**Wheeled security patrol robot**

**Who needs it and why**
- A security firm that rents robots to malls, schools and plazas. One robot walks the night round that a guard walks now.
- Rented units are knocked, scraped, rained on and loaded into vans every week.

**What it must do**
- Find its way by itself in the dark, seeing all round.
- Patrol at 1.5 m/s for 6 hours, at an average draw of 150 W.
- Carry a 10 kg accessory on top, with 24 V power and a network link.
- Climb, and hold with the power off, a 10° ramp.
- Cross 20 mm door sills at a crawl, and 45 mm edges taken square at 0.5 m/s. Survive such an edge struck at full speed by mistake.
- Turn round in a 1.3 m corridor.

**Safety**
- An emergency stop that needs no software, halting the loaded robot from full speed within 0.6 m on a dry, level floor.
- Stop when it touches something.
- Staff can push it away when its battery is low or it is switched off.

**Limits**
- At most 850 mm long and 620 mm high (van racks), and 700 mm wide (doors).
- 70 mm clear under the body.
- 55 kg without accessory; two people lift it.
- IP54.

**Must fit**
- Our charging stations: two sprung pads, 52 mm apart between centres and 168 mm above the floor. They reach 45 mm past the robot's rearmost point and charge 24 V batteries at 15 A.

**Service**
- Any wheel changed on site with hand tools, body closed.

**Volume and cost**
- 120 a year.
- Build cost at most €9,000 each.

The designer's answer:

**What the round asks of the wheels**

I size for 60 kg plus the 10 kg accessory, 687 N in all. A 10° ramp pulls back with 687 × sin 10° = 119 N, and rolling resistance adds about 18 N. Shared by two driven wheels of 127 mm radius, that is 137 / 2 × 0.127 = 8.7 N m each. With the accessory over the driven axle, each of its wheels carries about 147 + 49 = 196 N, so a 45 mm edge asks 196 N × 0.127 × 0.76 = 19 N m for a moment. For a full-speed strike I allow 2.1 kN at a wheel, an estimate that needs testing.

**Turning round in a corridor**

Four driven wheels would grip well, but they scrub when the robot spins. With 0.8 friction the scrub is 0.8 × 687 × 0.179 = 98 N m, or 12 N m at each motor. That is more than a 10 N m motor gives continuously, and the cost aim does not want two more motors and drive channels.

Castors roll freely, but one of 127 mm radius with 50 mm of trail sweeps a 354 mm circle. Two side by side need 708 mm, more than the whole width allowed. Castors of 200 mm fit, but a pair still sweeps 600 mm of the width, just where the low body needs the room.

So two driven wheels stand in front and two omni wheels behind, on a 358 mm wheelbase and a 516 mm track. Steering is by speed difference. The robot spins about the drive axle, and its furthest point, the rear bumper's end, swings at 573 mm.

**Four wheels on an uneven floor**

On a rigid chassis one wheel lifts, and it may be a driven one. Springs at each wheel cost more parts. I let the rear axle rock about one 12 mm shoulder bolt, 6° each way, which takes up 2 × 258 × tan 6° = 54 mm under one wheel.

The beam is 31.75 mm square 6061-T6. With 2.1 kN on both wheels its bored middle sees 542 N m / 4,360 mm³ = 124 MPa. Acetal blocks 143 mm from the pivot guide its ends. A 2.1 kN blow on one wheel turns the beam with 542 N m, and the blocks take it at 1.9 kN each instead of the bushes. The beam lies in a welded tunnel outside the sealed room, so it needs no moving seal.

**Drive wheels**

Geared motors could be smaller, but gears wear and resist pushing. Direct-drive hub motors give 10 N m at 15 A and 25 N m at 40 A, against the 8.7 and 19 needed. On the ramp at 1.5 m/s each delivers 8.7 × 11.8 = 103 W of its 200 W. Airless rubber tyres cannot puncture.

Each wheel turns on a 6003 and a 6004 bearing on a fixed C45 axle, held from one side. At the clamp flat, 88 mm from the tyre's middle, a 2.1 kN blow gives 184 N m / 618 mm³ = 298 MPa, against a yield of about 305. That is too close for an estimated blow, and it leaves out the notch at the flat. The axle is hollow, so every lead leaves through it.

**Omni wheels**

Each has twelve large and twelve small rollers, which follow one 254 mm circle. Every pair sits on its own bracket, held by four M4 screws, so a worn pair is replaced alone. With 24 brackets a robot, or 2,880 a year, forging dies pay. The 6061 brackets are aged to T6. The wheel turns on two 6003 bearings on the 17 mm nose of a 20 mm stub.

**Stopping without software**

Spring-applied 12 N m brakes sit inside the motors. Together they pull 2 × 12 / 0.127 = 189 N, so 70 kg stops from 1.5 m/s in 0.42 m, plus the closing time. Held on the ramp, each wheel needs 7.6 N m.

The red button's two contacts cut the drives and drop the brakes. A comparator does the same when a bumper strip is pressed. The strip answers after 3 mm of bumper travel, but the moving robot holds 79 J. The lidar and eight ultrasonic sensors must therefore slow it first, but none of them is safety-rated. A button on the turret's back opens both brakes while held, even when the robot is switched off. The controller keeps a tenth of the charge for this.

**Seeing over the body**

A lidar in the nose sees only half the circle, so two would be needed. A mast over 185 mm high on the deck breaks the 620 mm limit, and a shorter one still needs a housing beside it for the ports and the power board. One 16-line lidar stands on a low turret, with its top at 550 mm. Accessories mount near the drive axle, where their weight adds grip.

**Body for 120 a year**

The chassis is a folded tub of 2.28 mm S235. A frame of profiles would need a separate floor and many more seals. Laser cutting and folding need no dies of their own.

The covers are ABS. At 4 mm they weigh 4.2 kg/m², against 11.8 for 1.5 mm steel. Thermoforming needs only one-sided tools, which suits the cost aim better than injection moulds, and it asks for 1° of draft and rounded edges. The screws have wide holes because the plastic expands. Small intricate covers are printed in PA12. Corners, rollers and tyres are moulded in rubber, because they take the wear.

**Power, leads and rain**

A 24 V, 40 Ah lithium iron phosphate pack has eight cells, 25.6 V nominal. Nine tenths of 1,024 Wh at 150 W lasts 6.1 h. It lies low, on a lid in the floor, and mates with a floating plug. Batteries, motors, drive, lidar, computer, sensors and connectors are bought.

Battery leads are 6 mm² and run along the side walls. Motor phases are 2.5 mm². Other leads rise through slots in the tray and deck plate, or ahead of the battery. The charging contacts sit above the rear bumper, set back 38 mm from its tip, and a diode keeps them dead.

Foam closes the seams. Behind each vent a louvred box drains rain out of the lowest slots, and one-way valves drain the tub.

**Assembly and wheel changes**

The tub takes its tunnel, trim and bumpers first, then the axle beam, rear axle and wheels. The floor units, lower shell, tray, deck plate, upper shell and turret follow from above. The battery comes last, from below.

To free a drive wheel, four clamp screws are slackened from under the floor and pushed up. A loop in the leads lets the wheel come out 120 mm and be unplugged. An omni wheel hangs on one M6 screw, also reached from below.

**Check against the brief**

- Size: met, at 760 × 602 × 550 mm against 850 × 700 × 620, without the guard below.
- Clearance: met. The lowest drain valve hangs 79 mm up and the lid's screw heads 88 mm, against the 70 asked.
- Mass: missed. It comes to about 60 kg, 5 over. Two handles then carry 294 N each, within their 300 N. A jerk can double that, so handles, screws and rails must be made and tested for 588 N each. The tub and tunnel must become aluminium: at 3 mm, 0.53 m² × 9.8 kg/m² saves 5.2 kg, if the strength holds. Welding softens aluminium, so the floor round the rear pivot, between the tunnel's welds, has to be worked out first. The guard and scanner below weigh more than the 0.2 kg this leaves, so more must come off.
- Speed and 10° ramp: met on torque and brake hold; grip on a wet ramp is to be tested.
- Run time: 6.1 h by calculation, a thin margin, to be tested. It is worth 3.6 W, which the nose scanner may use up. A pack that has lost 3% of its capacity with age also falls short of 6 h, so a larger one must be chosen and its weight counted.
- Payload, power and network: met, with a 3 A fuse on the 24 V port. Even if only the 32 mm strip of deck plate ahead of the recess bore the 10 kg, it would see 98 N × 276 mm / 4 / 106 mm³ = 64 MPa against 240. An accessory over 150 mm tall on the front deck blocks the lidar's level view ahead.
- All-round sight in the dark: met with the deck clear. Past a taller accessory, the nose scanner below must see ahead.
- Sills and edges: to be tested. A 20 mm sill at a crawl needs a friction of about 0.64. Over 30 mm the tyres cannot pull the omni wheels up without a run.
- Full-speed strike: missed by calculation, and still to be tested. The bracket's neck is estimated at 220 MPa against 240, and the small rollers' joints start to open at 1.3 kN. That is under the 2.1 kN allowed, so they must be made stronger. Tightening the screw further will not do: it would have to pull 15 kN instead of 9, and under the blow the edge of the aluminium seat would see 2 × 15,000 N / 81 mm² = 370 MPa against 240. A wider seat has to be worked out, with room for it in the roller's core. The necks, the drive axles and the omni stubs, these at 2,100 N × 103 mm / 781 mm³ = 277 MPa against 305, all pass by under a tenth on an estimated load: each needs a stronger material or a thicker section.
- Corridor: met, at 1.15 m of the 1.3 m, without the guard below.
- Emergency stop: estimated at 0.47 m; the brakes' closing time is to be tested.
- Stop on touch: missed beside the bumpers. The strips cover only the middle 266 mm of each end; corners, wheels and sides feel nothing. At full speed the robot also pushes what it hits before it stops. The strips must run all round, on a removable guard outside the wheels that keeps within the 700 mm width and the 1.3 m corridor. Behind, it must not pass the bumper's tip, or the charging pads fall short. A safety-rated nose scanner must trip the stop loops far enough ahead that the robot stops before contact, also down a ramp, and backing and spinning must be slow enough to stop within the guard's give; guard and scanner add cost and weight.
- Pushing by hand: met, while the release button is held.
- IP54: to be tested.
- Charging station: met, with 7 mm of pad travel to spare.
- Wheel change: met for all four.
- Cost: not costed; it must be priced against your €9,000 before release, with the changes above. Two motors instead of four, thermoformed covers and folded sheet serve it.

Two service jobs are slow. The battery is changed in the workshop with the robot on stands, and washing the vent filters means lifting off the turret and upper shell.

The model that follows has none of these changes yet. Guard, scanner and handles hold up its release, since people could be hurt without them, and so do the weight, the run time, the small rollers' joints, the brackets' necks and the axles, since you set 55 kg, 6 hours and a strike to survive.

design.py (build123d, millimetres) builds the pieces and their assembly, and ends with product, the parts list, where each made piece names the folder of its shop programs. Its other words: bodies: what moves as one, the first standing still; joins: how the copies of a body hold; joints: a tree, each at 0 in the pose drawn; stops: copies that meet at the end of a range; rolls: how it runs on the floor; cables: drawn only; order: each copy with the way it comes from, and how far; show: about six seconds of the product at work; along: threaded on before the wire is fixed; carries: the load of its use; yearly: how many are made in a year; spec: the ratings, loads, sizes and flows of such a product; drives: what moves each axis; tools: tool points with their payload; tolerances: datums, sizes and fits that matter, by piece. Part 1 of 5:

FILE: design.py
"""Four-wheeled security patrol robot: two hub motors in front (-x), two omni wheels on a rocking beam behind, a lidar on the turret."""
import functools
import math
from collections import defaultdict, namedtuple

from build123d import *


# A drilled hole: where it starts, its way, diameter and depth; kind is "plain", "tapped" (through), "blind" (tapped) or "reamed".
Bore = namedtuple("Bore", "at along d depth kind sink", defaults=("plain", 0))
UP, DOWN, AHEAD, ASTERN, LEFT, RIGHT = (0, 0, 1), (0, 0, -1), (-1, 0, 0), (1, 0, 0), (0, -1, 0), (0, 1, 0)
BOTH = (-1, 1)
STANDING = (Align.CENTER, Align.CENTER, Align.MIN)
PITCH = {3: 0.5, 4: 0.7, 5: 0.8, 6: 1, 8: 1.25, 10: 1.5}  # ISO 261
CLEAR = {3: 3.4, 4: 4.5, 5: 5.5, 6: 6.6, 8: 9}  # ISO 273
SINK = {3: 6.72, 4: 8.96, 5: 11.2}  # ISO 10642 heads
CLINCH_HOLE, STANDOFF_HOLE, STANDOFF_H = 6.4, 4.2, 8
BEARINGS = {"6901": (12, 15.8, 24, 6), "6003": (17, 22.8, 35, 10), "6004": (20, 27, 42, 12)}  # bore, inner ring, outside, width


def sin(a):
    return math.sin(math.radians(a))


def cos(a):
    return math.cos(math.radians(a))


def tan(a):
    return math.tan(math.radians(a))


def ring(radius, count, start=0):
    return [(radius * cos(start + 360 * k / count), radius * sin(start + 360 * k / count)) for k in range(count)]


def corners(dx, dy, x=0, y=0):
    return [(x + i * dx, y + j * dy) for i in BOTH for j in BOTH]


# ---- Axes
WHEEL_R, HALF_TRACK, DRIVE_X, OMNI_X, ROCK = 127, 258, -175, 183, 6

# ---- Shells
WALL, DRAFT, EDGE_R, SEAM_GAP = 4, 1, 6, 0.8
LOWER_L, LOWER_W, SILL_Z, HEM_Z, SEAM_Z, LOWER_NOSE_R, LOWER_BEVEL = 341, 206, 178, 187, 282, 40, 15  # L and W are halves
UPPER_L, UPPER_W, DECK_Z, UPPER_NOSE_R, UPPER_BEVEL = 299, 189, 356, 26, 16
ARCH_END, ARCH_Z, ARCH_CLIP, ARCH_TOP_X, ARCH_FOOT_X = 281, 239, 13, 116, 75
ARCH_HALF = [(ARCH_FOOT_X, SILL_Z), (ARCH_TOP_X, ARCH_Z), (ARCH_END - ARCH_CLIP, ARCH_Z), (ARCH_END, ARCH_Z - ARCH_CLIP), (ARCH_END, HEM_Z)]
ROUTED_R = 4  # inside corners of routed edges
HATCH_L, HATCH_W = 280, 170  # opening in the lower shell's top
RECESS_X0, RECESS_X1, RECESS_Y, RECESS_Z, RECESS_R, LINER_WALL = -231, -98, -101, 331, 18, 2.5
SHELF_X0, SHELF_X1, SHELF_Y = RECESS_X0 - 12, RECESS_X1 + 10, RECESS_Y + 9  # the recess floor
HATCH = [(x, y, 6) for x, y in [(-HATCH_L, -HATCH_W), (SHELF_X0, -HATCH_W), (SHELF_X0, SHELF_Y), (SHELF_X1, SHELF_Y), (SHELF_X1, -HATCH_W),
                                (HATCH_L, -HATCH_W), (HATCH_L, HATCH_W), (-HATCH_L, HATCH_W)]]
SEAM_GASKET, SEAM_SQUEEZE = 5, 1.25  # square foam inside the upper shell's hem
LINER_FLANGE = (6, 3.5)  # bonds the liner to the shell
THIN_FOAM, SERVICE_GASKET = 1.1, (78, 42)  # squeezed to the seam gap
WELL, UPSTAND_W, UPSTAND_H, UPSTAND_DRAFT = (-100, 260, -107, 107), 9, 10, 15  # opening under the turret, in a formed rim that keeps water out
VENT_W, VENT_Z, VENT_PITCH, VENT_ROWS, VENT_STAGGER = 4, 330, 10, 5, -10
VENT_HOLES, VENT_SLOTS = (39, 54), ((66, 81), (88, 107), (115, 140), (148, 177), (185, 219))
VENT_X, VENT_BOX_L, VENT_BOX_H, VENT_BOX_WALL, OUTLET_W = 123, 198, 46, 1.6, 60  # a box behind each vent catches the rain; its middle cell is the fan's outlet
GUTTER_Z, GUTTER_FALL = VENT_Z - (VENT_ROWS - 1) * VENT_PITCH - VENT_W / 2, 15  # its floor falls to the lowest slots
LOUVRES, LOUVRE_Z, LOUVRE_PITCH, LOUVRE_FALL, LOUVRE_DEEP, DRIP_GAP, FILTER_CATCH = 6, 290, 6, 45, 8, 3, 0.8
DECK_POINTS = corners(53, 19, -210) + corners(22, 48, -210)
DECK_HIDDEN = corners(145, 124, 85)
DECK_HOLE = 6  # the plastic has 1 mm round each screw to expand in, under a sealing washer
DECK_PLUG_X, STEP_PLUG_X, PLUG_HOLE, PLUG_HEAD = -183, -26, 25, 30
STEP_POINTS = corners(54, 54, STEP_PLUG_X)
SONAR_X, SONAR_Z, END_SONAR_Y, END_SONAR_Z, SONAR_THREAD, SONAR_FACE, SONAR_DEEP = 297, 238, 155, 222, 22, 25, 14
SONAR_SEAL, SONAR_SEAL_FITTED = 0.6, 0.5  # rubber washer under each sensor's flange
STOP_X, STOP_Z, STOP_HOLE, STOP_HEAD, STOP_RISE, STOP_TRAVEL, STOP_SKIRT, STOP_FLUTES = 259, 314, 16, 27, 21, 4, 4, 14
SERVICE_X, SERVICE_Y, SERVICE_L, SERVICE_W, SERVICE_T, SERVICE_SCREW_X = -152, -133, 94, 50, 3, 42
SERVICE_CUT = (SERVICE_X - 36, SERVICE_X + 36, SERVICE_Y - 17, SERVICE_Y + 17)
POWER_BUTTON_X, ROCKER_X, USB_X, BUTTON_HOLE, BUTTON_TRAVEL, ROCKER_CUT, USB_CUT = 24, -1, -24, 16, 1.5, (13, 19.2), (16, 22)
USB_FLAP = (26, 32, 3)


def lower_side(z):
    return LOWER_W - (z - SILL_Z) * tan(DRAFT)


def upper_side(z):
    return UPPER_W - (z - SEAM_Z) * tan(DRAFT)


# ---- Turret and lidar
STEP_Z, ROOF_Z, TURRET_W, TURRET_LEAN, TURRET_R, TURRET_EDGE_R = 396, 468, 142, 12, 15, 3
TURRET = [(-143, DECK_Z), (-106, STEP_Z, 8), (74, STEP_Z, TURRET_R), (101, ROOF_Z, TURRET_R), (247, ROOF_Z, TURRET_R), (287, DECK_Z)]
CHEEK_LEAN = math.degrees(math.atan2(TURRET[3][0] - TURRET[2][0], ROOF_Z - STEP_Z))
PANEL_T, PANEL_BEVEL, PANEL_FIELD_DEEP = 6, 3, 0.8
PANEL_SCREWS = [(-112, 371), (-19, 385), (108, 454), (241, 454), (268, 371)]
PANEL_FIELD = [(-110, 364, 3.5), (260, 364, 3.5), (231, 446, 9), (112, 446, 9), (86, 378, 12), (-95, 378, 4)]
TURRET_WINDOW = [(100, 372, 8), (250, 372, 8), (226, 445, 8), (122, 445, 8)]  # behind each panel
HEEL_L = 11
TURRET_GASKET, TURRET_FOAM = (-133.4, 282.2, -138.3, 138.3), (6, 7)  # the leaning walls wedge it 1.9 mm; 1 mm of height changes that by 0.2 on the sides
INSERT_BOSS = (11, 4)  # bonded behind each panel screw, where the formed wall is thinnest
RELEASE_Y, RELEASE_Z = 70, 430  # both brakes are open while this button on the turret's back is held
PANEL_GROOVE, PANEL_GASKET_T = (2, 9, 1.4), 2  # round the window: from, to, deep
PORT_Y, PORT_Z, PORT_HOLE, PORT_FLANGE, PORT_SCREW, PORT_GASKET = 98, 433, 20, 30, 11.5, 1
PUCK_Z, PUCK_D, PUCK_HOLE = 423, 35, 12
LIDAR_X, LIDAR_D, LIDAR_GAP, LIDAR_BASE, LIDAR_WINDOW, LIDAR_H = 186, 105, 3, 15, 42, 79
LIDAR_SCREWS, LIDAR_PINS, LIDAR_PIN = corners(22, 22), [(-30, 0), (30, 0)], (4, 16)
DIAMOND_D, DIAMOND_LAND, DIAMOND_W = 3.9, 1, 2.6  # the rear pin's head is relieved toward the front one, and only keeps the lidar from turning
DIAMOND_SHANK, DIAMOND_COLLAR = (4.02, 3), (5, 6.7)  # pressed in up to its collar, which lies captive between saddle and lidar
LIDAR_SLEEVE, LIDAR_GASKET = 8, (82, 96, 4.5)  # it stands on four sleeves that pass the roof, inside a foam ring
COWL_W, COWL_TOP, COWL_FOOT_Z, COWL_WALL = 36, 490, 441, 2.5
LIDAR_SLOT, LIDAR_LEAD_Z, COWL_PLUG = (99, 126, -8, 8), 9, (27, 18, 5)

# ---- Handles, trim, bumpers
HANDLE_X, HANDLE_SPAN, HANDLE_RISE, HANDLE_D, HANDLE_BEND_R, HANDLE_Z, HANDLE_TAP = 181, 120, 29, 9.525, 14.5, 274, 10
HANDLE_LEAN = 45 - DRAFT / 2  # square to the lower shell's bevel
HANDLE_Y = lower_side(SEAM_Z) - LOWER_BEVEL + (SEAM_Z - HANDLE_Z) / tan(HANDLE_LEAN)
HANDLE_SLEEVE = 8  # carries each foot through the shell to the rail; the shell has room to expand round it
HANDLE_FEET = [i * HANDLE_X + j * HANDLE_SPAN / 2 for i in BOTH for j in BOTH]
TRIM_W, TRIM_Y, TRIM_GAP, TRIM_SKIN = 8, 205, 0.5, 2
TRIM_SCREWS = [(i * x, z - TRIM_GAP - TRIM_W / 2) for i in BOTH for x, z in ((250, ARCH_Z), (60, SILL_Z))]
CORNER_X, CORNER_Y, CORNER_Z, CORNER_BEVEL, CORNER_END_Y = 338, 201, 107, 16, 160
RIB_Z, RIB_PITCH, RIB_COUNT, RIB_GROOVE, RIB_DEEP, RIB_X = 119.5, 11, 6, 6.5, 4, 296
CORNER_BARBS, BARB_HOLE, CORNER_POCKET = corners(16, 26, 296, (CORNER_Z + HEM_Z) / 2), 7, (286, 306)
BUMPER_Z, BUMPER_TIP, BUMPER_H, BUMPER_L, BUMPER_WALL, BUMPER_CAP_T, BUMPER_CAP_RIM = 125, 379, 43, 272, 3, 5, 1
BUMPER_RAIL, BUMPER_SCREWS, BUMPER_LEAD_Y = (12.7, 38.1), (-115, 0, 115), 95
BUMPER_RIB = (8, 4)  # gap and thickness: it presses the 5 mm contact strip after 3 mm, then folds

# ---- Chassis, all
SHEET, TUB_L, TUB_W, TUB_Z, TUB_END_Z, TUB_TOP_L, FLANGE_Y = 2.28, 328, 180, 97, 200, 275, 153
FLOOR_Z, RAIL_Z = TUB_Z + SHEET, SEAM_Z - WALL
RAIL_L, RAIL_Y, RAIL_LEG, RAIL_NOTCH = 272, 125, 17, (95, 215)
RAIL_SCREW_X, RAIL_SCREW_Y = (-258, -60, 60, 258), 163
POST_X, POST_Y, POST_D = (-258, 0, 258), 138, 15
PLATE_T, PLATE_L, PLATE_W, PLATE_Z = 4.76, 272, 148, DECK_Z - WALL
POST_H = PLATE_Z - PLATE_T - RAIL_Z
TRAY_X0, TRAY_X1, TRAY_W, TRAY_SCREW_X, TRAY_Z = -80, 242, 150, (-40, 230), RAIL_Z + SHEET
TRAY_SLOT, PLATE_SLOT = (66, 101, -104, 84), (45, 105, -102, 100)  # cable ways
FAN_X, FAN_Y, FAN_Z, FAN_SIDE, FAN_T, FAN_PITCH, FAN_BORE = VENT_X, 155, 317, 40, 10, 32, 37
FAN_COLLAR_T, FAN_COLLAR_FITTED = 5, 3.6  # both fans blow out through these; air comes in at the vent boxes' outer cells
VENT_BOX_Y, VENT_SILL_Z = FAN_Y + FAN_T + FAN_COLLAR_FITTED, FAN_Z - FAN_BORE / 2
BRACKET_T, BRACKET_L, BRACKET_W, BRACKET_TOP = 3.04, 38, 34, 428
SADDLE_KNEE_Z, SADDLE_FLARE, SADDLE_SLOT = 401, (13, 15), 9.5  # the saddle slides over the bracket until the turret is seated
SADDLE_SCREWS = [(LIDAR_X + i * 22, 418) for i in BOTH]
BRACKET_SCREWS = corners(26, 18, LIDAR_X)
END_SEAL = (12, 348, 12)  # foam between each end wall and the lower shell
CORNER_SEAL = (7, 7, 100)  # rubber that closes the bend relief in each corner of the tub
TUNNEL_W, TUNNEL_Z = 49, 166  # half width and roof, inside: the rear axle rocks in this tunnel, outside the sealed tub
MOUTH_W, MOUTH_Y, MOUTH_Z = TUNNEL_W - 3, 75, TUNNEL_Z - 3  # its mouths, through the floor and the side walls
BAY, BAY_LAND, BAY_GAP, BAY_GASKET_T = (-126, 88, -141, 141), 9, 1, 1.5  # the battery drops out through the floor on its lid
BAY_KEY = 10  # the rear long screw stands this much further out, so that neither finds a nut if the pack is turned round
LOWERING_SCREWS = [(BAY[0] - BAY_LAND, 0), (BAY[1] + BAY_LAND + BAY_KEY, 0)]  # long: they lift the pack onto its plug, and let it down 35 mm onto a jack
LID_SCREWS = [((BAY[0] + BAY[1]) / 2 + i * 93, j * (BAY[3] + BAY_LAND)) for i in (-1, 0, 1) for j in BOTH]
EDGE_BREAK = 0.5  # on cut edges that a hand meets under the robot
BAY_SCREWS = LID_SCREWS + LOWERING_SCREWS
DRAIN_HOLE, FLOOR_DRAINS, LID_DRAIN = 8, [(-305, -110), (305, 0)], (45, 128)  # a one-way valve in each of the tub's three hollows
BATTERY_X, BATTERY, PAD_T, LID_Z = (BAY[0] + BAY[1]) / 2, (200, 230, 160), 3, TUB_Z - BAY_GAP
BATTERY_Z = LID_Z + PAD_T
STRAP_Z, STRAP_PAD = BATTERY_Z + BATTERY[2] + PAD_T, (46, 24, 4)  # the strap stands 3 mm off the pack all round, on foam
STRAP_T, STRAP_W, STRAP_FOOT, STRAP_TAB, STRAP_SCREW_Y = 1.52, 50, 19, 32, 130.5
PLUG_X, PLUG_Y, PLUG_NOSE, PLUG_DEEP, PLUG_PIN = 30, -62, (16, 30), 10, (6, 10, 16)  # blind-mate plug; pins: diameter, length, distance
CLIP_X, CLIP_Y, CLIP_Z = (-100, 80), 171, 187  # the drive's supply runs along the side walls
# The charger's sprung arm reaches 45 mm or more over the bumper, which guards the contacts.
DOCK_Z, DOCK, CONTACT, CONTACT_Y, DOCK_SCREW_Y, DOCK_SPIGOT = 168, (130, 28, 12), (36, 18, 4.76), 26, 56, 16  # charging contacts
CONTACT_Z, POLE_SLEEVE, POLE_PROUD = 9, (5.3, 10, 15), 0.2  # each pole's stud clamps metal only: its sleeve is longer than the nylon is thick
LARGE_WASHER, SPRING_WASHER, NUT_M5_H = (5.3, 15, 1.2), (5.1, 9.2, 1.2), 4.7  # ISO 7093, DIN 127 B, ISO 4032
LUG_PALM, LUG_TUBE, LUG_REACH = (5.3, 8.5, 1.7), (3.1, 4.8, 7), 15.75  # tube lug for 4 mm2 on an M5 stud
STUD_WASHER_Z = CONTACT_Z - POLE_SLEEVE[2]
LUG_Z = STUD_WASHER_Z - LARGE_WASHER[2] - NUT_M5_H
# Bought boxes: middle x, y, length, width, height; each has two M4 threads underneath, on a diagonal
ON_FLOOR = {"Servo drive": (-268, 0, 97, 150, 40), "Contactor": (-262, -120, 44, 60, 56), "Brake resistor": (-262, 130, 90, 40, 20),
            "Main fuse": (110, -85, 30, 70, 28), "Converter": (280, -90, 64, 74, 32), "Charge diode": (268, 50, 44, 50, 28)}
ON_TRAY = {"Computer": (168, 0, 124, 150, 50), "Network switch": (-35, 0, 64, 70, 24), "Inertial unit": (66, 106, 36, 36, 16),
           "Battery plug": (PLUG_X, PLUG_Y, 50, 64, 24)}
ON_PLATE = {"Router": (STEP_PLUG_X, 0, 76, 80, 24), "Lidar interface": (LIDAR_X, 73, 70, 60, 26)}
UNITS = ON_FLOOR | ON_TRAY | ON_PLATE
SOCKETS = {"Servo drive": (9, UP), "Converter": (2, UP), "Computer": (7, AHEAD), "Network switch": (5, ASTERN), "Inertial unit": (1, AHEAD),
           "Router": (3, ASTERN), "Lidar interface": (3, UP), "Contactor": (2, UP), "Main fuse": (2, UP), "Brake resistor": (1, UP),
           "Charge diode": (2, UP), "Battery plug": (3, ASTERN)}  # how many, and on which face
BOARDS = {"Power board": (183, -72, 146, 62), "Controller board": (-25, 83, 100, 70)}  # the fuses stand just behind the left turret panel
PILLAR_H = 6
BOARD_Z = {"Power board": PLATE_Z + PILLAR_H, "Controller board": RAIL_Z + STANDOFF_H}
POWER_PLUGS = {"computer": (-56, -1), "converter": (-42, -1), "payload": (-28, -1), "controller": (-14, -1), "main switch": (12, -1), "battery": (27, -1),
               "left fan": (-58, 24), "right fan": (-48, 24), "stop": (-35, 24), "contactor": (-21, 24), "link": (-4, 24), "dock": (12, 24),
               "enable": (23, 24), "left brake": (35, 24), "right brake": (46, 24), "release": (57, 24)}
CONTROLLER_PLUGS = {"front sonars": (-33, 26), "rear sonars": (-19, 26), "front bumper": (-6, 26), "rear bumper": (5, 26), "drive": (18, 26), "inertial": (33, 26),
                    "supply": (-34, -26), "link": (-17, -26), "button": (-1, -26), "computer": (14, -26), "debug": (32, -26), "battery": (41, 14)}
BOARD_T, BOARD_INSET, BOARD_HOLE = 1.6, 5, 3.2

# ---- Axle beam and rear beam, all
AXLE_D, AXLE_FLAT = 20, 8.5
AXLE_BEAM_W, AXLE_BEAM_L, AXLE_BEAM_TOP, AXLE_BEAM_FLOOR, AXLE_POCKET = 63.5, 172, WHEEL_R + 8, 12, (-23, 23, -122, 122)
CLAMP_Y, CLAMP_L, CLAMP_T, CLAMP_SCREWS, AXLE_BEAM_SCREWS = 150, 40, 9.53, corners(19, 8), corners(12, 108)
BEAM, BEAM_L, STUB_END_Y, STUB_BOLT_Y = 31.75, 155, 115, 135
PIVOT_D, PIVOT_L, BUSH = 12, 60, (18, 12, 24, 3)  # bush: outside, length, flange, flange thickness
CLEVIS_X0, CLEVIS_X1, CLEVIS_W, CLEVIS_TOP, CLEVIS_GAP, CLEVIS_FLOOR = -33, 43, 25.4, FLOOR_Z + 44.45, 19.1, 106  # 0.45 of end play
CLEVIS_DOWEL, CLEVIS_DOWELS = (6, 16), [(-26, 0), (31, 0)]
DOWEL_PLAY, DOWEL_SLOT = 0.03, (8, 6.1)  # in the floor the front dowel slips into a reamed hole, the rear one into a slot that points at it
CLEVIS_SCREWS = [(x, j * 16) for x, _ in CLEVIS_DOWELS for j in BOTH]
# Each end of the beam slides between two blocks on the tunnel's walls, shimmed to 0.1 to 0.2 of play a side. They take the moment when one wheel strikes a step.
GUIDE, GUIDE_Y, GUIDE_Z, GUIDE_SHIM_T, GUIDE_SCREW_Z = (31.75, 19.05, 60), 143, 132, 1.21, 19
STOP_PAD = (30, 20, 8)  # under the tunnel's roof; no metal meets until it is squeezed to half
STOP_PAD_Y = (TUNNEL_Z - STOP_PAD[2] - WHEEL_R - BEAM / 2 / cos(ROCK)) / tan(ROCK) - STOP_PAD[1] / 2
SPLASH_D, SPLASH_T = 62, 8  # stuck to the tub round each motor axle

# ---- Hub motor; z runs outward along the axle from the middle of the tyre
RIM_R, SEAT_R, SEAT_Z, FACE_Z, TYRE_Z = 85, 81, 25, 30, 32
TYRE_SHOULDER = (115, 26)
TYRE_BORE_R, TYRE_BEAD_Z = SEAT_R - 2, SEAT_Z + 0.5  # stretched onto its seat and pinched between the lips
TYRE_HOLES, TYRE_RINGS = 40, ((108, 11, 3), (94, 9, 7.5))  # radius, diameter, first angle
TREAD_COUNT, TREAD_W, TREAD_DEEP = 18, 2, 1.2
TREAD_ARCS = (((-20, 3), (2, 10), (14, 24)), ((-14, 12), (-6, 16), (-2, 23)))
CAP_R, CAP_SEAT_Z, CAP_EDGE_Z, CAP_CROWN_Z = 56, 29, 33, 37
STRIP_W, STRIP_TAIL, STRIP_BOSS_X, STRIP_BOSS_D, STRIP_TOP_Z, STRIP_SEAT_Z, STRIP_ANGLE = 14, -32, -12, 20, 43, 35, -9
STRIP_PEG_X, STRIP_PEG_D = 48, 5  # keeps the strip from turning on its one screw
CAP_GASKET, CAP_REBATE = (53, 57.4, 1.5), 1  # the black ring under the cap's rim
CATCH_R, CATCH_Z, FINGER_ARC = 12, 20, 40  # three fingers snap into the brake hub; a pull on the strip draws the cap
CAP_FINGER = [(CATCH_R - 1.6, CAP_SEAT_Z), (CATCH_R - 0.1, CAP_SEAT_Z), (CATCH_R - 0.1, CATCH_Z), (CATCH_R + 0.8, CATCH_Z - 0.5), (CATCH_R + 0.8, CATCH_Z - 1.4),
              (CATCH_R - 0.3, CATCH_Z - 3.4), (CATCH_R - 1.6, CATCH_Z - 3.4)]
ROTOR_R, MAGNET_R, MAGNET_T, MAGNETS, ROTOR_Z0 = 72, 65.5, 3, 30, -19
STATOR_R, STATOR_BORE_R, STACK_Z, WINDING_Z, SLOTS = 64.8, 50, 15, 20, 27
STATOR_PIN, STATOR_PIN_R, STATOR_PIN_Z = (3, 8), 44, -13  # lies in the stator's keyway and clocks its teeth to the Hall board
SHELL_FLOOR_Z, GASKET_T, WEB_Z0, WEB_Z1, COLLAR_Z, CARRIER_D, COLLAR_D = 24, 0.5, -16, -10, -26, 22, 26
GASKET_SHEET = 0.6  # before the cover squeezes it
OUTER_BEARING_Z, INNER_BEARING_Z, COVER_FLOOR_Z, COVER_END_Z = 6, -56, -35, -65
AXLE_END_Z, AXLE_BORE, AXLE_BORE_DEEP, LEAD_SLOT_Z, LEAD_SLOT = -132, 12, 92, -35, (15, 9)
MOTOR_SOCKET, MOTOR_PLUG, MOTOR_THREAD = (17, 6, 8), (19, 45), (16, 10)  # diameter, length, and the socket's spigot; all pass through the axle's seat
MOTOR_PLUG_Z = AXLE_END_Z - MOTOR_SOCKET[1]
KEY_W, KEY_L, KEY_DEEP, KEY_Z, KEYWAY_TO, CLIP_GROOVE = 6, 14, 3.5, -18, 13.8, (21, 1.3)  # DIN 6885 and DIN 471
BRAKE_R, BRAKE_DISC_Z, BRAKE_HUB_R, BRAKE_FLATS, BRAKE_FLATS_L, BRAKE_FLANGE_Z = 93.5 / 2, (8, 13), 23, 42, 10, 18
COVER_SCREWS, HUB_SCREWS, BRAKE_SCREWS = ring(76.5, 6), ring(28.5, 4), ring(27, 3, 30)
HALL_R0, HALL_R1, HALL_SPAN, HALL_Z = 36, 68.5, 76, WEB_Z0 - PILLAR_H
HALL_SCREWS, READER_SCREWS, BRAKE_LEAD = [(41 * cos(a), 41 * sin(a)) for a in (-28, 28)], [(-9, 39), (9, 39)], (21, -26)
HALL_PADS, ENCODER_PADS = (46, 0), (46, 22)  # where the signal cable and the encoder's lead are soldered
ENCODER_R0, ENCODER_R1, ENCODER_T = 42, 52, 3
SHELL_BORE = [(ROTOR_R + 0.5, GASKET_T - SEAT_Z), (ROTOR_R, 1 - SEAT_Z), (ROTOR_R, STACK_Z), (69, STACK_Z), (69, SHELL_FLOOR_Z - 2), (67, SHELL_FLOOR_Z),
              (15.5, SHELL_FLOOR_Z), (15, SHELL_FLOOR_Z + 0.5), (15, CAP_SEAT_Z)]
SHELL_RECESS = [(CAP_R + 2.5, FACE_Z), (CAP_R + 1.5, CAP_SEAT_Z), (15, CAP_SEAT_Z)]
SHELL_SEAT = [(SEAT_R - 0.5, GASKET_T - SEAT_Z), (SEAT_R, 1 - SEAT_Z), (SEAT_R, SEAT_Z), (RIM_R, SEAT_Z)]
SHELL_LIP = [(RIM_R - 1, FACE_Z), (RIM_R, FACE_Z - 1), (RIM_R, SEAT_Z)]
COVER_OUTSIDE = [(27, COVER_END_Z), (28, COVER_END_Z + 1), (28, -48), (42, -40), (66, -39), (71, -FACE_Z), (RIM_R - 1, -FACE_Z), (RIM_R, 1 - FACE_Z), (RIM_R, -SEAT_Z)]
COVER_SPIGOT = [(ROTOR_R - 0.5, -22), (ROTOR_R - 0.04, -22.5), (ROTOR_R - 0.04, -SEAT_Z), (RIM_R, -SEAT_Z)]
COVER_BORE = [(69.5, -22), (69.5, -26), (63, COVER_FLOOR_Z), (ENCODER_R1, COVER_FLOOR_Z), (ENCODER_R1, COVER_FLOOR_Z - 1), (40, COVER_FLOOR_Z - 1), (26, -43),
              (21.5, -43), (20.99, -43.5), (20.99, INNER_BEARING_Z), (17.5, INNER_BEARING_Z), (17.5, COVER_END_Z + 0.5)]
CARRIER_OUTSIDE = [(STATOR_BORE_R - 0.5, STACK_Z), (STATOR_BORE_R - 0.02, STACK_Z - 0.5), (STATOR_BORE_R - 0.02, -STACK_Z), (53, -STACK_Z)]
CARRIER_BACK = [(18.5, COLLAR_Z), (19, COLLAR_Z + 0.5), (19, WEB_Z0), (53, WEB_Z0), (53, -STACK_Z)]
CARRIER_BORE = [(BRAKE_R + 1, STACK_Z), (BRAKE_R + 0.5, STACK_Z - 0.5), (BRAKE_R + 0.5, WEB_Z1 + 4), (BRAKE_R + 0.05, WEB_Z1 + 3), (BRAKE_R + 0.05, WEB_Z1),
                (CARRIER_D / 2, WEB_Z1), (CARRIER_D / 2, COLLAR_Z + 0.6)]
BRAKE_HUB_OUTSIDE = [(BRAKE_FLATS / 2 - 1.5, OUTER_BEARING_Z), (BRAKE_HUB_R, OUTER_BEARING_Z + 2), (BRAKE_HUB_R, BRAKE_FLANGE_Z), (34, BRAKE_FLANGE_Z)]
BRAKE_HUB_BACK = [(14.5, 28), (14.98, 27.5), (14.98, SHELL_FLOOR_Z), (34, SHELL_FLOOR_Z), (34, BRAKE_FLANGE_Z)]
BRAKE_HUB_BORE = [(18, OUTER_BEARING_Z), (17.49, OUTER_BEARING_Z + 0.5), (17.49, OUTER_BEARING_Z + 10), (CATCH_R + 1.5, OUTER_BEARING_Z + 10),
                  (CATCH_R + 1.5, CATCH_Z - 0.85), (CATCH_R, CATCH_Z), (CATCH_R, 27.3), (CATCH_R + 0.7, 28)]
AXLE_NOSE = [(8, OUTER_BEARING_Z + 10), (8.48, OUTER_BEARING_Z + 9.5), (8.48, OUTER_BEARING_Z), (10.5, OUTER_BEARING_Z), (CARRIER_D / 2 - 0.02, OUTER_BEARING_Z - 0.5),
             (CARRIER_D / 2 - 0.02, COLLAR_Z), (COLLAR_D / 2, COLLAR_Z)]
COLLAR_BACK_Z = INNER_BEARING_Z + 12.2  # 0.2 short of the bearing, so that the cover screws cannot preload it
AXLE_TAIL = [(9.2, AXLE_END_Z), (AXLE_D / 2 - 0.02, AXLE_END_Z + 2), (AXLE_D / 2 - 0.02, COLLAR_BACK_Z), (COLLAR_D / 2, COLLAR_BACK_Z), (COLLAR_D / 2, COLLAR_Z)]

# ---- Omni wheel; on a bracket, x runs outward from the axle and z along the large roller
ROLLERS, ROLLER_PHASE, LARGE_RIBS, SMALL_RIBS, PETALS, PETAL_PHASE = 12, 10, 3, 4, 6, 27
LARGE_R, LARGE_L, SMALL_R, SMALL_L, SMALL_ANGLE, GROOVE_W, GROOVE_DEEP = 30, 28, 20, 25, 16, 1.6, 1.5
LARGE_EDGE, SMALL_EDGE = 1, 0.6
LARGE_X, SMALL_X, SMALL_SEAT = WHEEL_R - LARGE_R, WHEEL_R - SMALL_R, SMALL_L / 2 + 1.1
HOLLOW_R, CORE_R, CORE_Z, CORE_RIB_Z = 25.5, 22, 6.5, 0.5  # a rib parts the two bearings
SPINDLE_R, SPINDLE_END_Z = 5.99, -CORE_Z - 0.2  # one with the bracket; the end screw seats on it and leaves the bearings free
SLEEVE_R, SLEEVE_BORE_R, SLEEVE_L, SLEEVE_FLANGE = 6, 3.2, 22, (7.5, 1.5)  # the small roller's axle; its screw draws it onto a milled seat with 9 kN
SLEEVE_TOP_Z = SLEEVE_L - SMALL_SEAT
SLEEVE_OUTSIDE = [(SLEEVE_R - 0.02, -SMALL_SEAT), (SLEEVE_R - 0.02, SLEEVE_TOP_Z - SLEEVE_FLANGE[1]), (SLEEVE_FLANGE[0], SLEEVE_TOP_Z - SLEEVE_FLANGE[1]),
                  (SLEEVE_FLANGE[0], SLEEVE_TOP_Z)]
ARM_Z0, ARM_Z1, ARM_R, ARM_ROOT_X, NECK_R, FORGE_DRAFT = LARGE_L / 2 + 1, 21.3, 27, 67, 3, 3  # aged to T6, one neck bears the 2.1 kN of a 50 mm step at full speed
ARM = [(119, 16, 12), (104, 29, 22), (73, ARM_R, 4)]
ARM_TAPER_X, ARM_TAPER = 82, 3.5  # the arm's back is a wedge, thick at the neck and thin at the tip
TIP_RELIEF = [(114, CORE_Z), (116, ARM_Z0, 3), (121, ARM_Z0 + 3)]  # 5 mm of room for the large roller's lip where the ground presses it in
DISH_Z, DISH_R, FOOT_X, FOOT_Z, FOOT_SCREW_X, SEAT_PAD = 7.6, (19, 24.5), (38, 65), 9.2, (49.5, 59.5), (10, 0.8)
FOOT_SCREW_Z = (FOOT_Z + ARM_Z1) / 2
OMNI_HUB_R, OMNI_FLAT, OMNI_HUB_Z, OMNI_SPIGOT_R, OMNI_END_Z, SIDE_PLATE_R = 45.3, 44, 18, 25, 21, 68  # each bracket stands on a flat of the hub
OMNI_COVER_R, OMNI_COVER_EDGE_Z, OMNI_COVER_CROWN_Z, OMNI_COVER_WALL, PETAL_DEEP = 70, 25, 33, 2.8, 1.2
PETAL = [(72, -27), (-5, -15), (-5, 15), (72, 27)]  # poles of a petal's edge; the spoke between two petals is 2 wide at its waist
OMNI_FACE_Z, OMNI_SCREWS = OMNI_HUB_Z + SHEET, ring(35, 3)
LARGE_CORE_BORE = [(12.3, CORE_Z), (23.99 / 2, CORE_Z - 0.3), (23.99 / 2, CORE_RIB_Z), (11, CORE_RIB_Z)]
SMALL_CORE_OUTSIDE = [(8.6, 0.2 - SMALL_SEAT), (8.9, 4.1, 0.8), (10.3, 4.1), (10.5, SMALL_L / 2)]
SMALL_CORE_BORE = [(8.2, SMALL_L / 2), (8, SLEEVE_OUTSIDE[1][1] - 0.2, 0.4), (SLEEVE_R + 0.28, SLEEVE_OUTSIDE[1][1] - 0.2), (SLEEVE_R + 0.08, 0.2 - SMALL_SEAT)]
OMNI_HUB_OUTSIDE = [(OMNI_SPIGOT_R - 0.5, OMNI_END_Z), (OMNI_SPIGOT_R, OMNI_END_Z - 0.5), (OMNI_SPIGOT_R, OMNI_HUB_Z), (OMNI_HUB_R, OMNI_HUB_Z)]
OMNI_HUB_BORE = [(18, OMNI_END_Z), (17.49, OMNI_END_Z - 0.5), (17.49, OMNI_END_Z - 10), (15, OMNI_END_Z - 10)]
STUB_END_Z = STUB_END_Y - HALF_TRACK
STUB_NOSE = [(8, OMNI_END_Z - 0.5), (8.49, OMNI_END_Z - 1), (8.49, -OMNI_END_Z), (AXLE_D / 2 - 0.02, -OMNI_END_Z)]
STUB_TAIL = [(9, STUB_END_Z), (AXLE_D / 2 - 0.02, STUB_END_Z + 1)]
SPACER_R = (8.6, 11)


# ---------------------------------------------------------------- Sketch helpers
def outline(points, plane=Plane.XY):
    """A closed sketch through (u, v) corners; a third number rounds that corner."""
    path = []
    for k, p in enumerate(points):
        here = Vector(*p[:2])
        if len(p) < 3 or p[2] <= 0:
            path.append([here])
            continue
        a, b = ((Vector(*points[(k + s) % len(points)][:2]) - here).normalized() for s in BOTH)
        half = a.get_angle(b) / 2
        path.append([here + a * (p[2] / tan(half)), here + (a + b).normalized() * (p[2] / sin(half) - p[2]), here + b * (p[2] / tan(half))])
    edges = []
    for before, corner in zip(path[-1:] + path, path):
        if (corner[0] - before[-1]).length > 1e-6:
            edges.append(Edge.make_line(before[-1], corner[0]))
        if len(corner) == 3:
            edges.append(Edge.make_three_point_arc(*corner))
    face = Face(Wire(edges))
    return plane * (face if face.normal_at().Z > 0 else -face)


def oblong(x0, x1, y0, y1, radius=0, plane=Plane.XY):
    return outline([(x0, y0, radius), (x1, y0, radius), (x1, y1, radius), (x0, y1, radius)], plane)


def grown(box, by):
    return [v + s * by for v, s in zip(box, 2 * BOTH)]


def section_of(points):
    """The half section (radius, z) of a round piece."""
    return outline(points, Plane.XZ)


def tube_section(r0, r1, z0, z1):
    return oblong(r0, r1, z0, z1, plane=Plane.XZ)


def dome_section(radius, base, edge, crown):
    with BuildSketch(Plane.XZ) as sketch:
        with BuildLine():
            Polyline((0, crown), (0, base), (radius, base), (radius, edge))
            TangentArc((0, crown), (radius, edge), tangent=(1, 0))
        make_face()
    return sketch.sketch


def beside(path, gap):
    """The open path that runs at a distance on the right of this one, with its corner radii."""
    ways = [(Vector(*b[:2]) - Vector(*a[:2])).normalized() for a, b in zip(path, path[1:])]
    shifted = []
    for p, a, b in zip(path, ways[:1] + ways, ways + ways[-1:]):
        mitre = Vector(a.Y + b.Y, -a.X - b.X) * (gap / (1 + a.dot(b)))
        shifted.append((p[0] + mitre.X, p[1] + mitre.Y, *(r + gap * math.copysign(1, a.cross(b).Z) for r in p[2:])))
    return shifted


def folded(path, t, plane):
    """The section of a bent sheet that lies on the right of the path; inside radii are one thickness."""
    turns = [(b[0] - a[0]) * (c[1] - b[1]) - (b[1] - a[1]) * (c[0] - b[0]) for a, b, c in zip(path, path[1:], path[2:])]
    face = [path[0], *((*p, t if turn > 0 else 2 * t) for p, turn in zip(path[1:], turns)), path[-1]]
    return outline(face + beside(face, t)[::-1], plane)


def flipped(points):
    return [(r, -z, *rounding) for r, z, *rounding in points]


def facing(at, normal):
    return Plane(origin=at, z_dir=normal).location


def upright(points, z, d, depth, kind="plain", sink=0, along=DOWN):
    return [Bore((x, y, z), along, d, depth, kind, sink) for x, y in points]


def drill(holes):
    """Cuts holes into the piece being built. A blind thread is drilled three pitches deeper than it is tapped."""
    tools = []
    for h in holes:
        r, mouth = h.d / 2, max(h.sink, h.d) / 2
        wall = [(0, -1), (mouth, -1), *([(mouth, 0), (r, mouth - r)] if h.sink else []), (r, h.depth)]
        if h.kind == "blind":
            core, deep = r - PITCH[h.d] / 2, h.depth + 3 * PITCH[h.d]
            wall += [(core, h.depth), (core, deep), (0, deep + core / tan(59))]
        else:
            wall += [(0, h.depth)]
        tools.append(facing(h.at, h.along) * Solid.revolve(section_of(wall), 360, Axis.Z))
    add(tools, mode=Mode.SUBTRACT)


def unit_screws(units):
    return [(x + s * (length / 2 - 8), y + s * (width / 2 - 8)) for x, y, length, width, _ in units for s in BOTH]


def board_screws(x, y, length, width):
    return corners(length / 2 - BOARD_INSET, width / 2 - BOARD_INSET, x, y)


# ---------------------------------------------------------------- Shells and trim
def cheek(y, z):
    """A plane on the turret's sloping front; its y runs up the slope."""
    return Plane(origin=(TURRET[2][0] + (z - STEP_Z) * tan(CHEEK_LEAN), y, z), x_dir=LEFT, z_dir=(-cos(CHEEK_LEAN), 0, sin(CHEEK_LEAN)))


def flank(side):
    """The plane of one leaning side of the turret; its z points outward."""
    return Plane(origin=(0, side * TURRET_W, DECK_Z), x_dir=(-side, 0, 0), z_dir=(0, side * cos(TURRET_LEAN), sin(TURRET_LEAN)))


def on_flank(points, side):
    return [(-side * p[0], (p[1] - DECK_Z) / cos(TURRET_LEAN), *p[2:]) for p in points]


SONAR_HOLES = [Bore((i * SONAR_X, j * lower_side(SONAR_Z), SONAR_Z), (0, -j * cos(DRAFT), -sin(DRAFT)), SONAR_THREAD + 0.5, WALL + 1) for i in BOTH for j in BOTH] + [
    Bore((i * (lower_side(END_SONAR_Z) + LOWER_L - LOWER_W), j * END_SONAR_Y, END_SONAR_Z), (-i * cos(DRAFT), 0, -sin(DRAFT)), SONAR_THREAD + 0.5, WALL + 1) for i in BOTH for j in BOTH]
HANDLE_HOLES = [Bore((x, j * HANDLE_Y, HANDLE_Z), (0, -j * sin(HANDLE_LEAN), -cos(HANDLE_LEAN)), CLEAR[5], WALL + SHEET + 1) for j in BOTH for x in HANDLE_FEET]
SLEEVE_HOLES = [hole._replace(d=HANDLE_SLEEVE + 1) for hole in HANDLE_HOLES]
SERVICE_HOLES = upright([(SERVICE_X + i * SERVICE_SCREW_X, SERVICE_Y) for i in BOTH], SEAM_Z, 4, WALL + 1)
STOP_BORE = Bore((STOP_X, -upper_side(STOP_Z), STOP_Z), (0, cos(DRAFT), -sin(DRAFT)), STOP_HOLE + 0.5, WALL + 1)
DECK_HOLES = upright(DECK_POINTS + DECK_HIDDEN, DECK_Z, DECK_HOLE, WALL + 1) + upright([(DECK_PLUG_X, 0)], DECK_Z, PLUG_HOLE, WALL + 1)
PANEL_HOLES = {j: [Bore(tuple(flank(j).from_local_coords(p)), tuple(-flank(j).z_dir), 5, WALL + 0.5) for p in on_flank(PANEL_SCREWS, j)] for j in BOTH}
INTO_CHEEK = tuple(-cheek(0, PORT_Z).z_dir)
PORT_SCREW_HOLES = [Bore(tuple(cheek(j * PORT_Y, PORT_Z).from_local_coords(p)), INTO_CHEEK, CLEAR[3], WALL + 1) for j in BOTH for p in corners(PORT_SCREW, PORT_SCREW)]
BACK_LEAN = math.degrees(math.atan2(TURRET[5][0] - TURRET[4][0], ROOF_Z - DECK_Z))
RELEASE_BORE = Bore((TURRET[5][0] - (RELEASE_Z - DECK_Z) * tan(BACK_LEAN), RELEASE_Y, RELEASE_Z), (-cos(BACK_LEAN), 0, -sin(BACK_LEAN)), BUTTON_HOLE + 0.5, WALL + 1)
UNDER_LIDAR_SCREWS, UNDER_LIDAR_PINS = ([(LIDAR_X + x, y) for x, y in points] for points in (LIDAR_SCREWS, LIDAR_PINS))
TURRET_HOLES = [*upright(STEP_POINTS, STEP_Z, DECK_HOLE, WALL + 1), *upright([(STEP_PLUG_X, 0)], STEP_Z, PLUG_HOLE, WALL + 1), RELEASE_BORE,
                *upright(UNDER_LIDAR_SCREWS, ROOF_Z, LIDAR_SLEEVE + 1, WALL + 1), *upright(UNDER_LIDAR_PINS, ROOF_Z, DECK_HOLE, WALL + 1),
                *PANEL_HOLES[-1], *PANEL_HOLES[1], *PORT_SCREW_HOLES,
                *(Bore(tuple(cheek(y, z).origin), INTO_CHEEK, d + 0.5, WALL + 1) for y, z, d in ((-PORT_Y, PORT_Z, PORT_HOLE), (PORT_Y, PORT_Z, PORT_HOLE), (0, PUCK_Z, PUCK_HOLE)))]


@functools.cache
def shell_form(length, width, z0, z1, nose, bevel, inset=0):
    """A drafted block with rounded ends and bevelled sides, reaching past its hem; with an inset, the room inside it."""
    past = 5 + inset
    grow = past * tan(DRAFT) - inset
    with BuildPart() as form:
        extrude(oblong(-length - grow, length + grow, -width - grow, width + grow, plane=Plane.XY.offset(z0 - past)), z1 - inset - z0 + past, taper=DRAFT)
        fillet(form.edges().filter_by(Axis.Y).group_by(Axis.Z)[-1], nose - inset)
        sides = form.faces().sort_by(Axis.Y)
        chamfer([e for f in (sides[0], sides[-1]) for e in f.edges() if e.center().Z > z0], bevel - inset * (1 / cos(HANDLE_LEAN) - 1) / sin(HANDLE_LEAN))
        fillet([e for e in form.edges() if e.center().Z > z0 and abs((e @ 0).Y - (e @ 1).Y) < bevel / 3], EDGE_R - inset)
    return form.part


def lower_form(inset=0):
    return shell_form(LOWER_L, LOWER_W, SILL_Z, SEAM_Z, LOWER_NOSE_R, LOWER_BEVEL, inset)


@functools.cache
def upper_form(inset=0):
    rim = UPSTAND_W - inset * tan(45 - UPSTAND_DRAFT / 2)
    with BuildPart() as form:
        add(shell_form(UPPER_L, UPPER_W, SEAM_Z, DECK_Z, UPPER_NOSE_R, UPPER_BEVEL, inset))
        extrude(oblong(*grown(WELL, rim), 10 + rim, Plane.XY.offset(DECK_Z - inset)), UPSTAND_H, taper=UPSTAND_DRAFT)
        deck = form.faces().filter_by(Plane.XY).sort_by(Axis.Z)[-2]
        fillet(deck.inner_wires()[0].edges(), 4.5 + inset)
        fillet(form.edges().group_by(Axis.Z)[-1], 5 - inset)
    return form.part


@functools.cache
def turret_form(inset=0):
    low = DECK_Z - 5 - inset
    path = beside(TURRET, inset)
    feet = [(a[0] + (b[0] - a[0]) * (low - a[1]) / (b[1] - a[1]), low) for a, b in (path[:2], path[-2:])]
    half = [(TURRET_W - inset / cos(TURRET_LEAN) - (z - DECK_Z) * tan(TURRET_LEAN), z) for z in (low - 1, ROOF_Z + 1)]
    with BuildPart() as form:
        extrude(outline([feet[0], *path[1:-1], feet[1]], Plane.XZ), TURRET_W + 10, both=True)
        extrude(outline(half + [(-y, z) for y, z in half[::-1]], Plane.YZ), LOWER_L, both=True, mode=Mode.INTERSECT)
        if not inset:
            fillet([e for e in form.edges() if e.center().Z > low + 1 and abs(e.center().Y) > 1], TURRET_EDGE_R)
    return form.part


def arch_cut(end):
    """What is routed out of the lower shell over one axle, with the hem beyond it."""
    foot = (ARCH_FOOT_X - 10 * (ARCH_TOP_X - ARCH_FOOT_X) / (ARCH_Z - SILL_Z), SILL_Z - 10)
    edge = [foot, *((x, z, ROUTED_R) for x, z in ARCH_HALF[1:-1]), ARCH_HALF[-1], (LOWER_L + 10, HEM_Z), (LOWER_L + 10, SILL_Z - 10)]
    return [(end * p[0], *p[1:]) for p in edge]


def recess_cut(grow=0, low=SEAM_Z - 10):
    return [(RECESS_X0 - grow, low), (RECESS_X0 - grow, RECESS_Z + grow, RECESS_R + grow), (RECESS_X1 + grow, RECESS_Z + grow, RECESS_R + grow), (RECESS_X1 + grow, low)]


def vent_rows():
    return [(VENT_STAGGER * (k % 2), VENT_Z - k * VENT_PITCH) for k in range(VENT_ROWS)]


def make_lower_shell():
    with BuildPart() as shell:
        add(lower_form())
        add(lower_form(WALL), mode=Mode.SUBTRACT)
        split(bisect_by=Plane.XY.offset(SILL_Z))
        for end in BOTH:
            extrude(outline(arch_cut(end), Plane.XZ), LOWER_W + 5, both=True, mode=Mode.SUBTRACT)
        for opening in (outline(HATCH), oblong(*SERVICE_CUT, ROUTED_R)):
            extrude(Plane.XY.offset(SEAM_Z) * opening, WALL + 1, both=True, mode=Mode.SUBTRACT)
        drill(SONAR_HOLES + SLEEVE_HOLES + SERVICE_HOLES)
    return shell.part


def make_upper_shell():
    with BuildPart() as shell:
        add(upper_form())
        add(upper_form(WALL), mode=Mode.SUBTRACT)
        split(bisect_by=Plane.XY.offset(SEAM_Z + SEAM_GAP))
        extrude(outline(recess_cut(), Plane.XZ), UPPER_W + 5, mode=Mode.SUBTRACT)
        with BuildSketch(Plane.XZ):
            for shift, z in vent_rows():
                with Locations([(x + shift, z) for x in VENT_HOLES]):
                    Circle(VENT_W / 2)
                for x0, x1 in VENT_SLOTS:
                    with Locations(((x0 + x1) / 2 + shift, z)):
                        SlotOverall(x1 - x0, VENT_W)
        extrude(amount=UPPER_W + 5, both=True, mode=Mode.SUBTRACT)
        extrude(oblong(*WELL, 10, Plane.XY.offset(DECK_Z + UPSTAND_H)), WALL + 1, both=True, mode=Mode.SUBTRACT)
        drill([*DECK_HOLES, STOP_BORE])
    return shell.part

def make_turret():
    with BuildPart() as turret:
        add(turret_form())
        add(turret_form(WALL), mode=Mode.SUBTRACT)
        split(bisect_by=Plane.XY.offset(DECK_Z + SEAM_GAP))
        for side in BOTH:
            extrude(outline(on_flank(TURRET_WINDOW, side), flank(side)), WALL + 1, both=True, mode=Mode.SUBTRACT)
        extrude(oblong(*LIDAR_SLOT, 5, Plane.XY.offset(ROOF_Z + 1)), -22, mode=Mode.SUBTRACT)
        drill(TURRET_HOLES)
    return turret.part


def panel_holes(side):
    return upright(on_flank(PANEL_SCREWS, side), PANEL_T, CLEAR[4], PANEL_T + 1)


def round_window(gap, side=-1):
    window = on_flank(TURRET_WINDOW, side)
    return outline(beside([window[-1], *window, window[0]], -side * gap)[1:-1])


def make_left_turret_panel():
    with BuildPart() as panel:
        extrude(outline(on_flank(TURRET, -1)), PANEL_T)
        chamfer(panel.edges().group_by(Axis.Z)[-1], PANEL_BEVEL)
        extrude(outline(on_flank(PANEL_FIELD, -1), Plane.XY.offset(PANEL_T)), -PANEL_FIELD_DEEP, mode=Mode.SUBTRACT)
        with BuildSketch():
            add(round_window(PANEL_GROOVE[1]))
            add(round_window(PANEL_GROOVE[0]), mode=Mode.SUBTRACT)
        extrude(amount=PANEL_GROOVE[2], mode=Mode.SUBTRACT)
        drill(panel_holes(-1))
    return panel.part


def make_right_turret_panel():
    with BuildPart() as panel:
        mirror(make_left_turret_panel(), Plane.YZ)
    return panel.part


def make_recess_liner():
    with BuildPart() as liner:
        extrude(outline(recess_cut(LINER_WALL, SEAM_Z + SEAM_GAP), Plane.XZ.offset(-RECESS_Y - LINER_WALL)), 100)
        extrude(outline(recess_cut(LINER_FLANGE[0], SEAM_Z + SEAM_GAP), Plane.XZ.offset(UPPER_W - WALL - LINER_FLANGE[1])), 10)
        extrude(outline(recess_cut(), Plane.XZ.offset(-RECESS_Y)), 110, mode=Mode.SUBTRACT)
        split(bisect_by=Plane(origin=(0, WALL - UPPER_W, SEAM_Z), z_dir=(0, cos(DRAFT), -sin(DRAFT))))
    return liner.part


def make_service_panel():
    with BuildPart() as panel:
        Box(SERVICE_L, SERVICE_W, SERVICE_T, align=STANDING)
        chamfer(panel.edges().filter_by(Axis.Z), 7)
        chamfer(panel.edges().group_by(Axis.Z)[-1], 0.8)
        with BuildSketch():
            with Locations((POWER_BUTTON_X, 0)):
                Circle(BUTTON_HOLE / 2 + 0.2)
            for x, cut in ((ROCKER_X, ROCKER_CUT), (USB_X, USB_CUT)):
                with Locations((x, 0)):
                    Rectangle(*cut)
        extrude(amount=SERVICE_T, mode=Mode.SUBTRACT)
        with BuildSketch():  # groove for the gasket
            Rectangle(*(v + 0.6 for v in SERVICE_GASKET))
            Rectangle(SERVICE_CUT[1] - SERVICE_CUT[0] - 0.6, SERVICE_CUT[3] - SERVICE_CUT[2] - 0.6, mode=Mode.SUBTRACT)
        extrude(amount=SEAM_GAP, mode=Mode.SUBTRACT)
        drill(upright([(i * SERVICE_SCREW_X, 0) for i in BOTH], SERVICE_T, CLEAR[3], SERVICE_T + 1, sink=SINK[3]))
    return panel.part


def make_cable_cowl():
    foot = cheek(0, COWL_FOOT_Z)
    inner, outer = (foot.from_local_coords((0, 0, h)) for h in (-8, 13))
    back = [(inner.X, inner.Z), (outer.X, outer.Z), (outer.X + (COWL_TOP - outer.Z) * tan(CHEEK_LEAN), COWL_TOP, 28), (LIDAR_X - 45, COWL_TOP - 3)]
    with BuildPart() as cowl:
        extrude(outline([*back, (back[-1][0], inner.Z)], Plane.XZ), COWL_W / 2, both=True)
        fillet([e for e in cowl.edges() if abs(e.center().Y) > 1 and min((e @ 0).Z, (e @ 1).Z) > outer.Z - 0.1], 3)
        extrude(outline([*beside(back, COWL_WALL), (back[-1][0], inner.Z)], Plane.XZ), COWL_W / 2 - 2 * COWL_WALL, both=True, mode=Mode.SUBTRACT)
        add(turret_form(), mode=Mode.SUBTRACT)
        with Locations((LIDAR_X, 0, ROOF_Z)):
            Cylinder(LIDAR_D / 2 + 0.5, LIDAR_H, mode=Mode.SUBTRACT)
    return cowl.part


def make_arch_trim():
    """Lies in the side view, with z outward from the tub's wall."""
    edge = [(-x, z) for x, z in ARCH_HALF[::-1]] + ARCH_HALF
    edge = [edge[0], *((x, z, ROUTED_R) if z > SILL_Z else (x, z) for x, z in edge[1:-1]), edge[-1]]
    deep = TRIM_Y - TUB_W
    with BuildPart() as trim:
        extrude(outline(beside(edge, TRIM_GAP) + beside(edge, TRIM_GAP + TRIM_W / 2)[::-1], Plane.XY.offset(deep)), -TRIM_SKIN)  # bead
        extrude(outline(beside(edge, TRIM_GAP) + beside(edge, TRIM_GAP + TRIM_W)[::-1], Plane.XY.offset(deep - TRIM_SKIN)), -TRIM_SKIN)
        extrude(outline(beside(edge, TRIM_GAP + TRIM_W - TRIM_SKIN) + beside(edge, TRIM_GAP + TRIM_W)[::-1]), deep - 2 * TRIM_SKIN)
        with Locations(TRIM_SCREWS):
            Box(TRIM_W, TRIM_W, deep - 2 * TRIM_SKIN, align=STANDING)
        drill(upright(TRIM_SCREWS, 0, 2.3, 10, along=UP))
    return trim.part


def make_ribbed_corner():
    """Symmetric about z = 0, so that one piece serves all four corners."""
    x0, middle = ARCH_END - TRIM_GAP - TRIM_W, (CORNER_Z + HEM_Z) / 2
    face = [(x0, CORNER_Y), (CORNER_X - CORNER_BEVEL, CORNER_Y), (CORNER_X, CORNER_Y - CORNER_BEVEL), (CORNER_X, CORNER_END_Y)]
    ribs = [(RIB_X, CORNER_Y), *face[1:3], (CORNER_X, CORNER_END_Y + 10)]
    barb = turned((0, 0), *barbed(BARB_HOLE, SHEET, 9, catch=0.8), (0, -9))
    with BuildPart() as corner:
        extrude(outline([*face, (TUB_L, CORNER_END_Y), (TUB_L, TUB_W), (x0, TUB_W)]), HEM_Z - middle - TRIM_GAP, both=True)
        for k in range(RIB_COUNT):
            extrude(outline(beside(ribs, -1) + beside(ribs, RIB_DEEP)[::-1], Plane.XY.offset(RIB_Z + k * RIB_PITCH - middle)), RIB_GROOVE / 2, both=True, mode=Mode.SUBTRACT)
        for x0, x1, half in ((*CORNER_POCKET, HEM_Z - middle - 6), (x0 + 5, TUB_L - 10, 20)):  # cored out
            extrude(oblong(x0, x1, TUB_W - 3, CORNER_Y - RIB_DEEP - 4, 2), half, both=True, mode=Mode.SUBTRACT)
        with Locations([facing((x, TUB_W, z - middle), RIGHT) for x, z in CORNER_BARBS]):
            add(barb)
    return corner.part


HANDLE_THREADS = upright([(i * HANDLE_SPAN / 2, 0) for i in BOTH], 0, 5, HANDLE_TAP, "blind", along=UP)


def make_handle():
    half = HANDLE_SPAN / 2
    with BuildPart() as handle:
        with BuildLine(Plane.XZ):
            FilletPolyline((-half, 0), (-half, HANDLE_RISE), (half, HANDLE_RISE), (half, 0), radius=HANDLE_BEND_R)
        with BuildSketch(), Locations((-half, 0)):
            Circle(HANDLE_D / 2)
        sweep()
        drill(HANDLE_THREADS)
    return handle.part


def bumper_section(inset=0, start=0):
    """x runs outward from the tub's end wall."""
    shoulder, half = 24, BUMPER_H / 2 - inset
    with BuildSketch() as sketch:
        with BuildLine():
            Polyline((shoulder, half), (start, half), (start, -half), (shoulder, -half))
            EllipticalCenterArc((shoulder, 0), BUMPER_TIP - TUB_L - shoulder - inset, half, start_angle=-90, arc_size=180)
        make_face()
    return sketch.sketch


BUMPER_RAIL_HOLES = [*(Bore((0, 0, y), ASTERN, 5, BUMPER_RAIL[0], "tapped") for y in BUMPER_SCREWS), Bore((0, 0, BUMPER_LEAD_Y), ASTERN, 6, BUMPER_RAIL[0] + 1)]
BUMPER_LEAD_HOLE = Bore((BUMPER_RAIL[0], 0, BUMPER_LEAD_Y), ASTERN, 6, BUMPER_WALL + 1)


def make_bumper_rail():
    with BuildPart() as rail:
        Box(*BUMPER_RAIL, BUMPER_L, align=(Align.MIN, Align.CENTER, Align.CENTER))
        drill(BUMPER_RAIL_HOLES)
    return rail.part


def make_bumper():
    with BuildPart() as bumper:
        extrude(bumper_section(), BUMPER_L / 2, both=True)
        extrude(bumper_section(BUMPER_WALL, BUMPER_RAIL[0] + BUMPER_WALL), BUMPER_L / 2, both=True, mode=Mode.SUBTRACT)
        Box(*BUMPER_RAIL, BUMPER_L, align=(Align.MIN, Align.CENTER, Align.CENTER), mode=Mode.SUBTRACT)
        extrude(oblong(BUMPER_RAIL[0] + BUMPER_WALL + BUMPER_RIB[0], BUMPER_TIP - TUB_L - 2, -BUMPER_RIB[1] / 2, BUMPER_RIB[1] / 2), BUMPER_L / 2, both=True)
        drill([BUMPER_LEAD_HOLE])
    return bumper.part


def make_bumper_cap():
    with BuildPart() as cap:
        extrude(bumper_section(-BUMPER_CAP_RIM), BUMPER_CAP_T / 2, both=True)
    return cap.part


def make_seam_gasket():
    length, width, clip = UPPER_L - WALL + SEAM_SQUEEZE, UPPER_W - WALL + SEAM_SQUEEZE, UPPER_BEVEL - 1.3
    half = [(length - clip, -width), (length, clip - width), (length, width - clip), (length - clip, width)]
    hem = [(RECESS_X1, -width), *((end * x, y, SEAM_GASKET + 2) for end in (1, -1) for x, y in half[::end]), (RECESS_X0, -width)]
    liner, flange = [(RECESS_X0, SEAM_GASKET - width), (RECESS_X0, RECESS_Y), (RECESS_X1, RECESS_Y), (RECESS_X1, SEAM_GASKET - width)], LINER_FLANGE[0]
    with BuildPart() as gasket:
        extrude(outline(hem[1:-1]), SEAM_GASKET)
        for opening in (outline(beside(hem, -SEAM_GASKET)[1:-1] + [(*p, r) for p, r in zip(beside(liner, -LINER_WALL - 3), (8, 2, 2, 8))]),
                        oblong(RECESS_X0 - LINER_WALL + 1, RECESS_X1 + LINER_WALL - 1, -UPPER_W, RECESS_Y + LINER_WALL - 1),
                        oblong(RECESS_X0 - flange, RECESS_X1 + flange, -UPPER_W, WALL + LINER_FLANGE[1] - UPPER_W - 1)):
            extrude(opening, SEAM_GASKET, mode=Mode.SUBTRACT)
    return gasket.part


def make_turret_gasket():
    wide, high = TURRET_FOAM
    with BuildPart() as gasket:
        extrude(oblong(*TURRET_GASKET, 3), high)
        extrude(oblong(*grown(TURRET_GASKET, -wide), 2), high, mode=Mode.SUBTRACT)
    return gasket.part


def make_insert_boss():
    with BuildPart() as boss:
        revolve(tube_section(PANEL_HOLES[1][0].d / 2, INSERT_BOSS[0] / 2, 0, INSERT_BOSS[1]), Axis.Z)
    return boss.part


def make_lidar_gasket():
    bore, outside, thick = LIDAR_GASKET
    with BuildPart() as gasket:
        revolve(tube_section(bore / 2, outside / 2, 0, thick), Axis.Z)
    return gasket.part
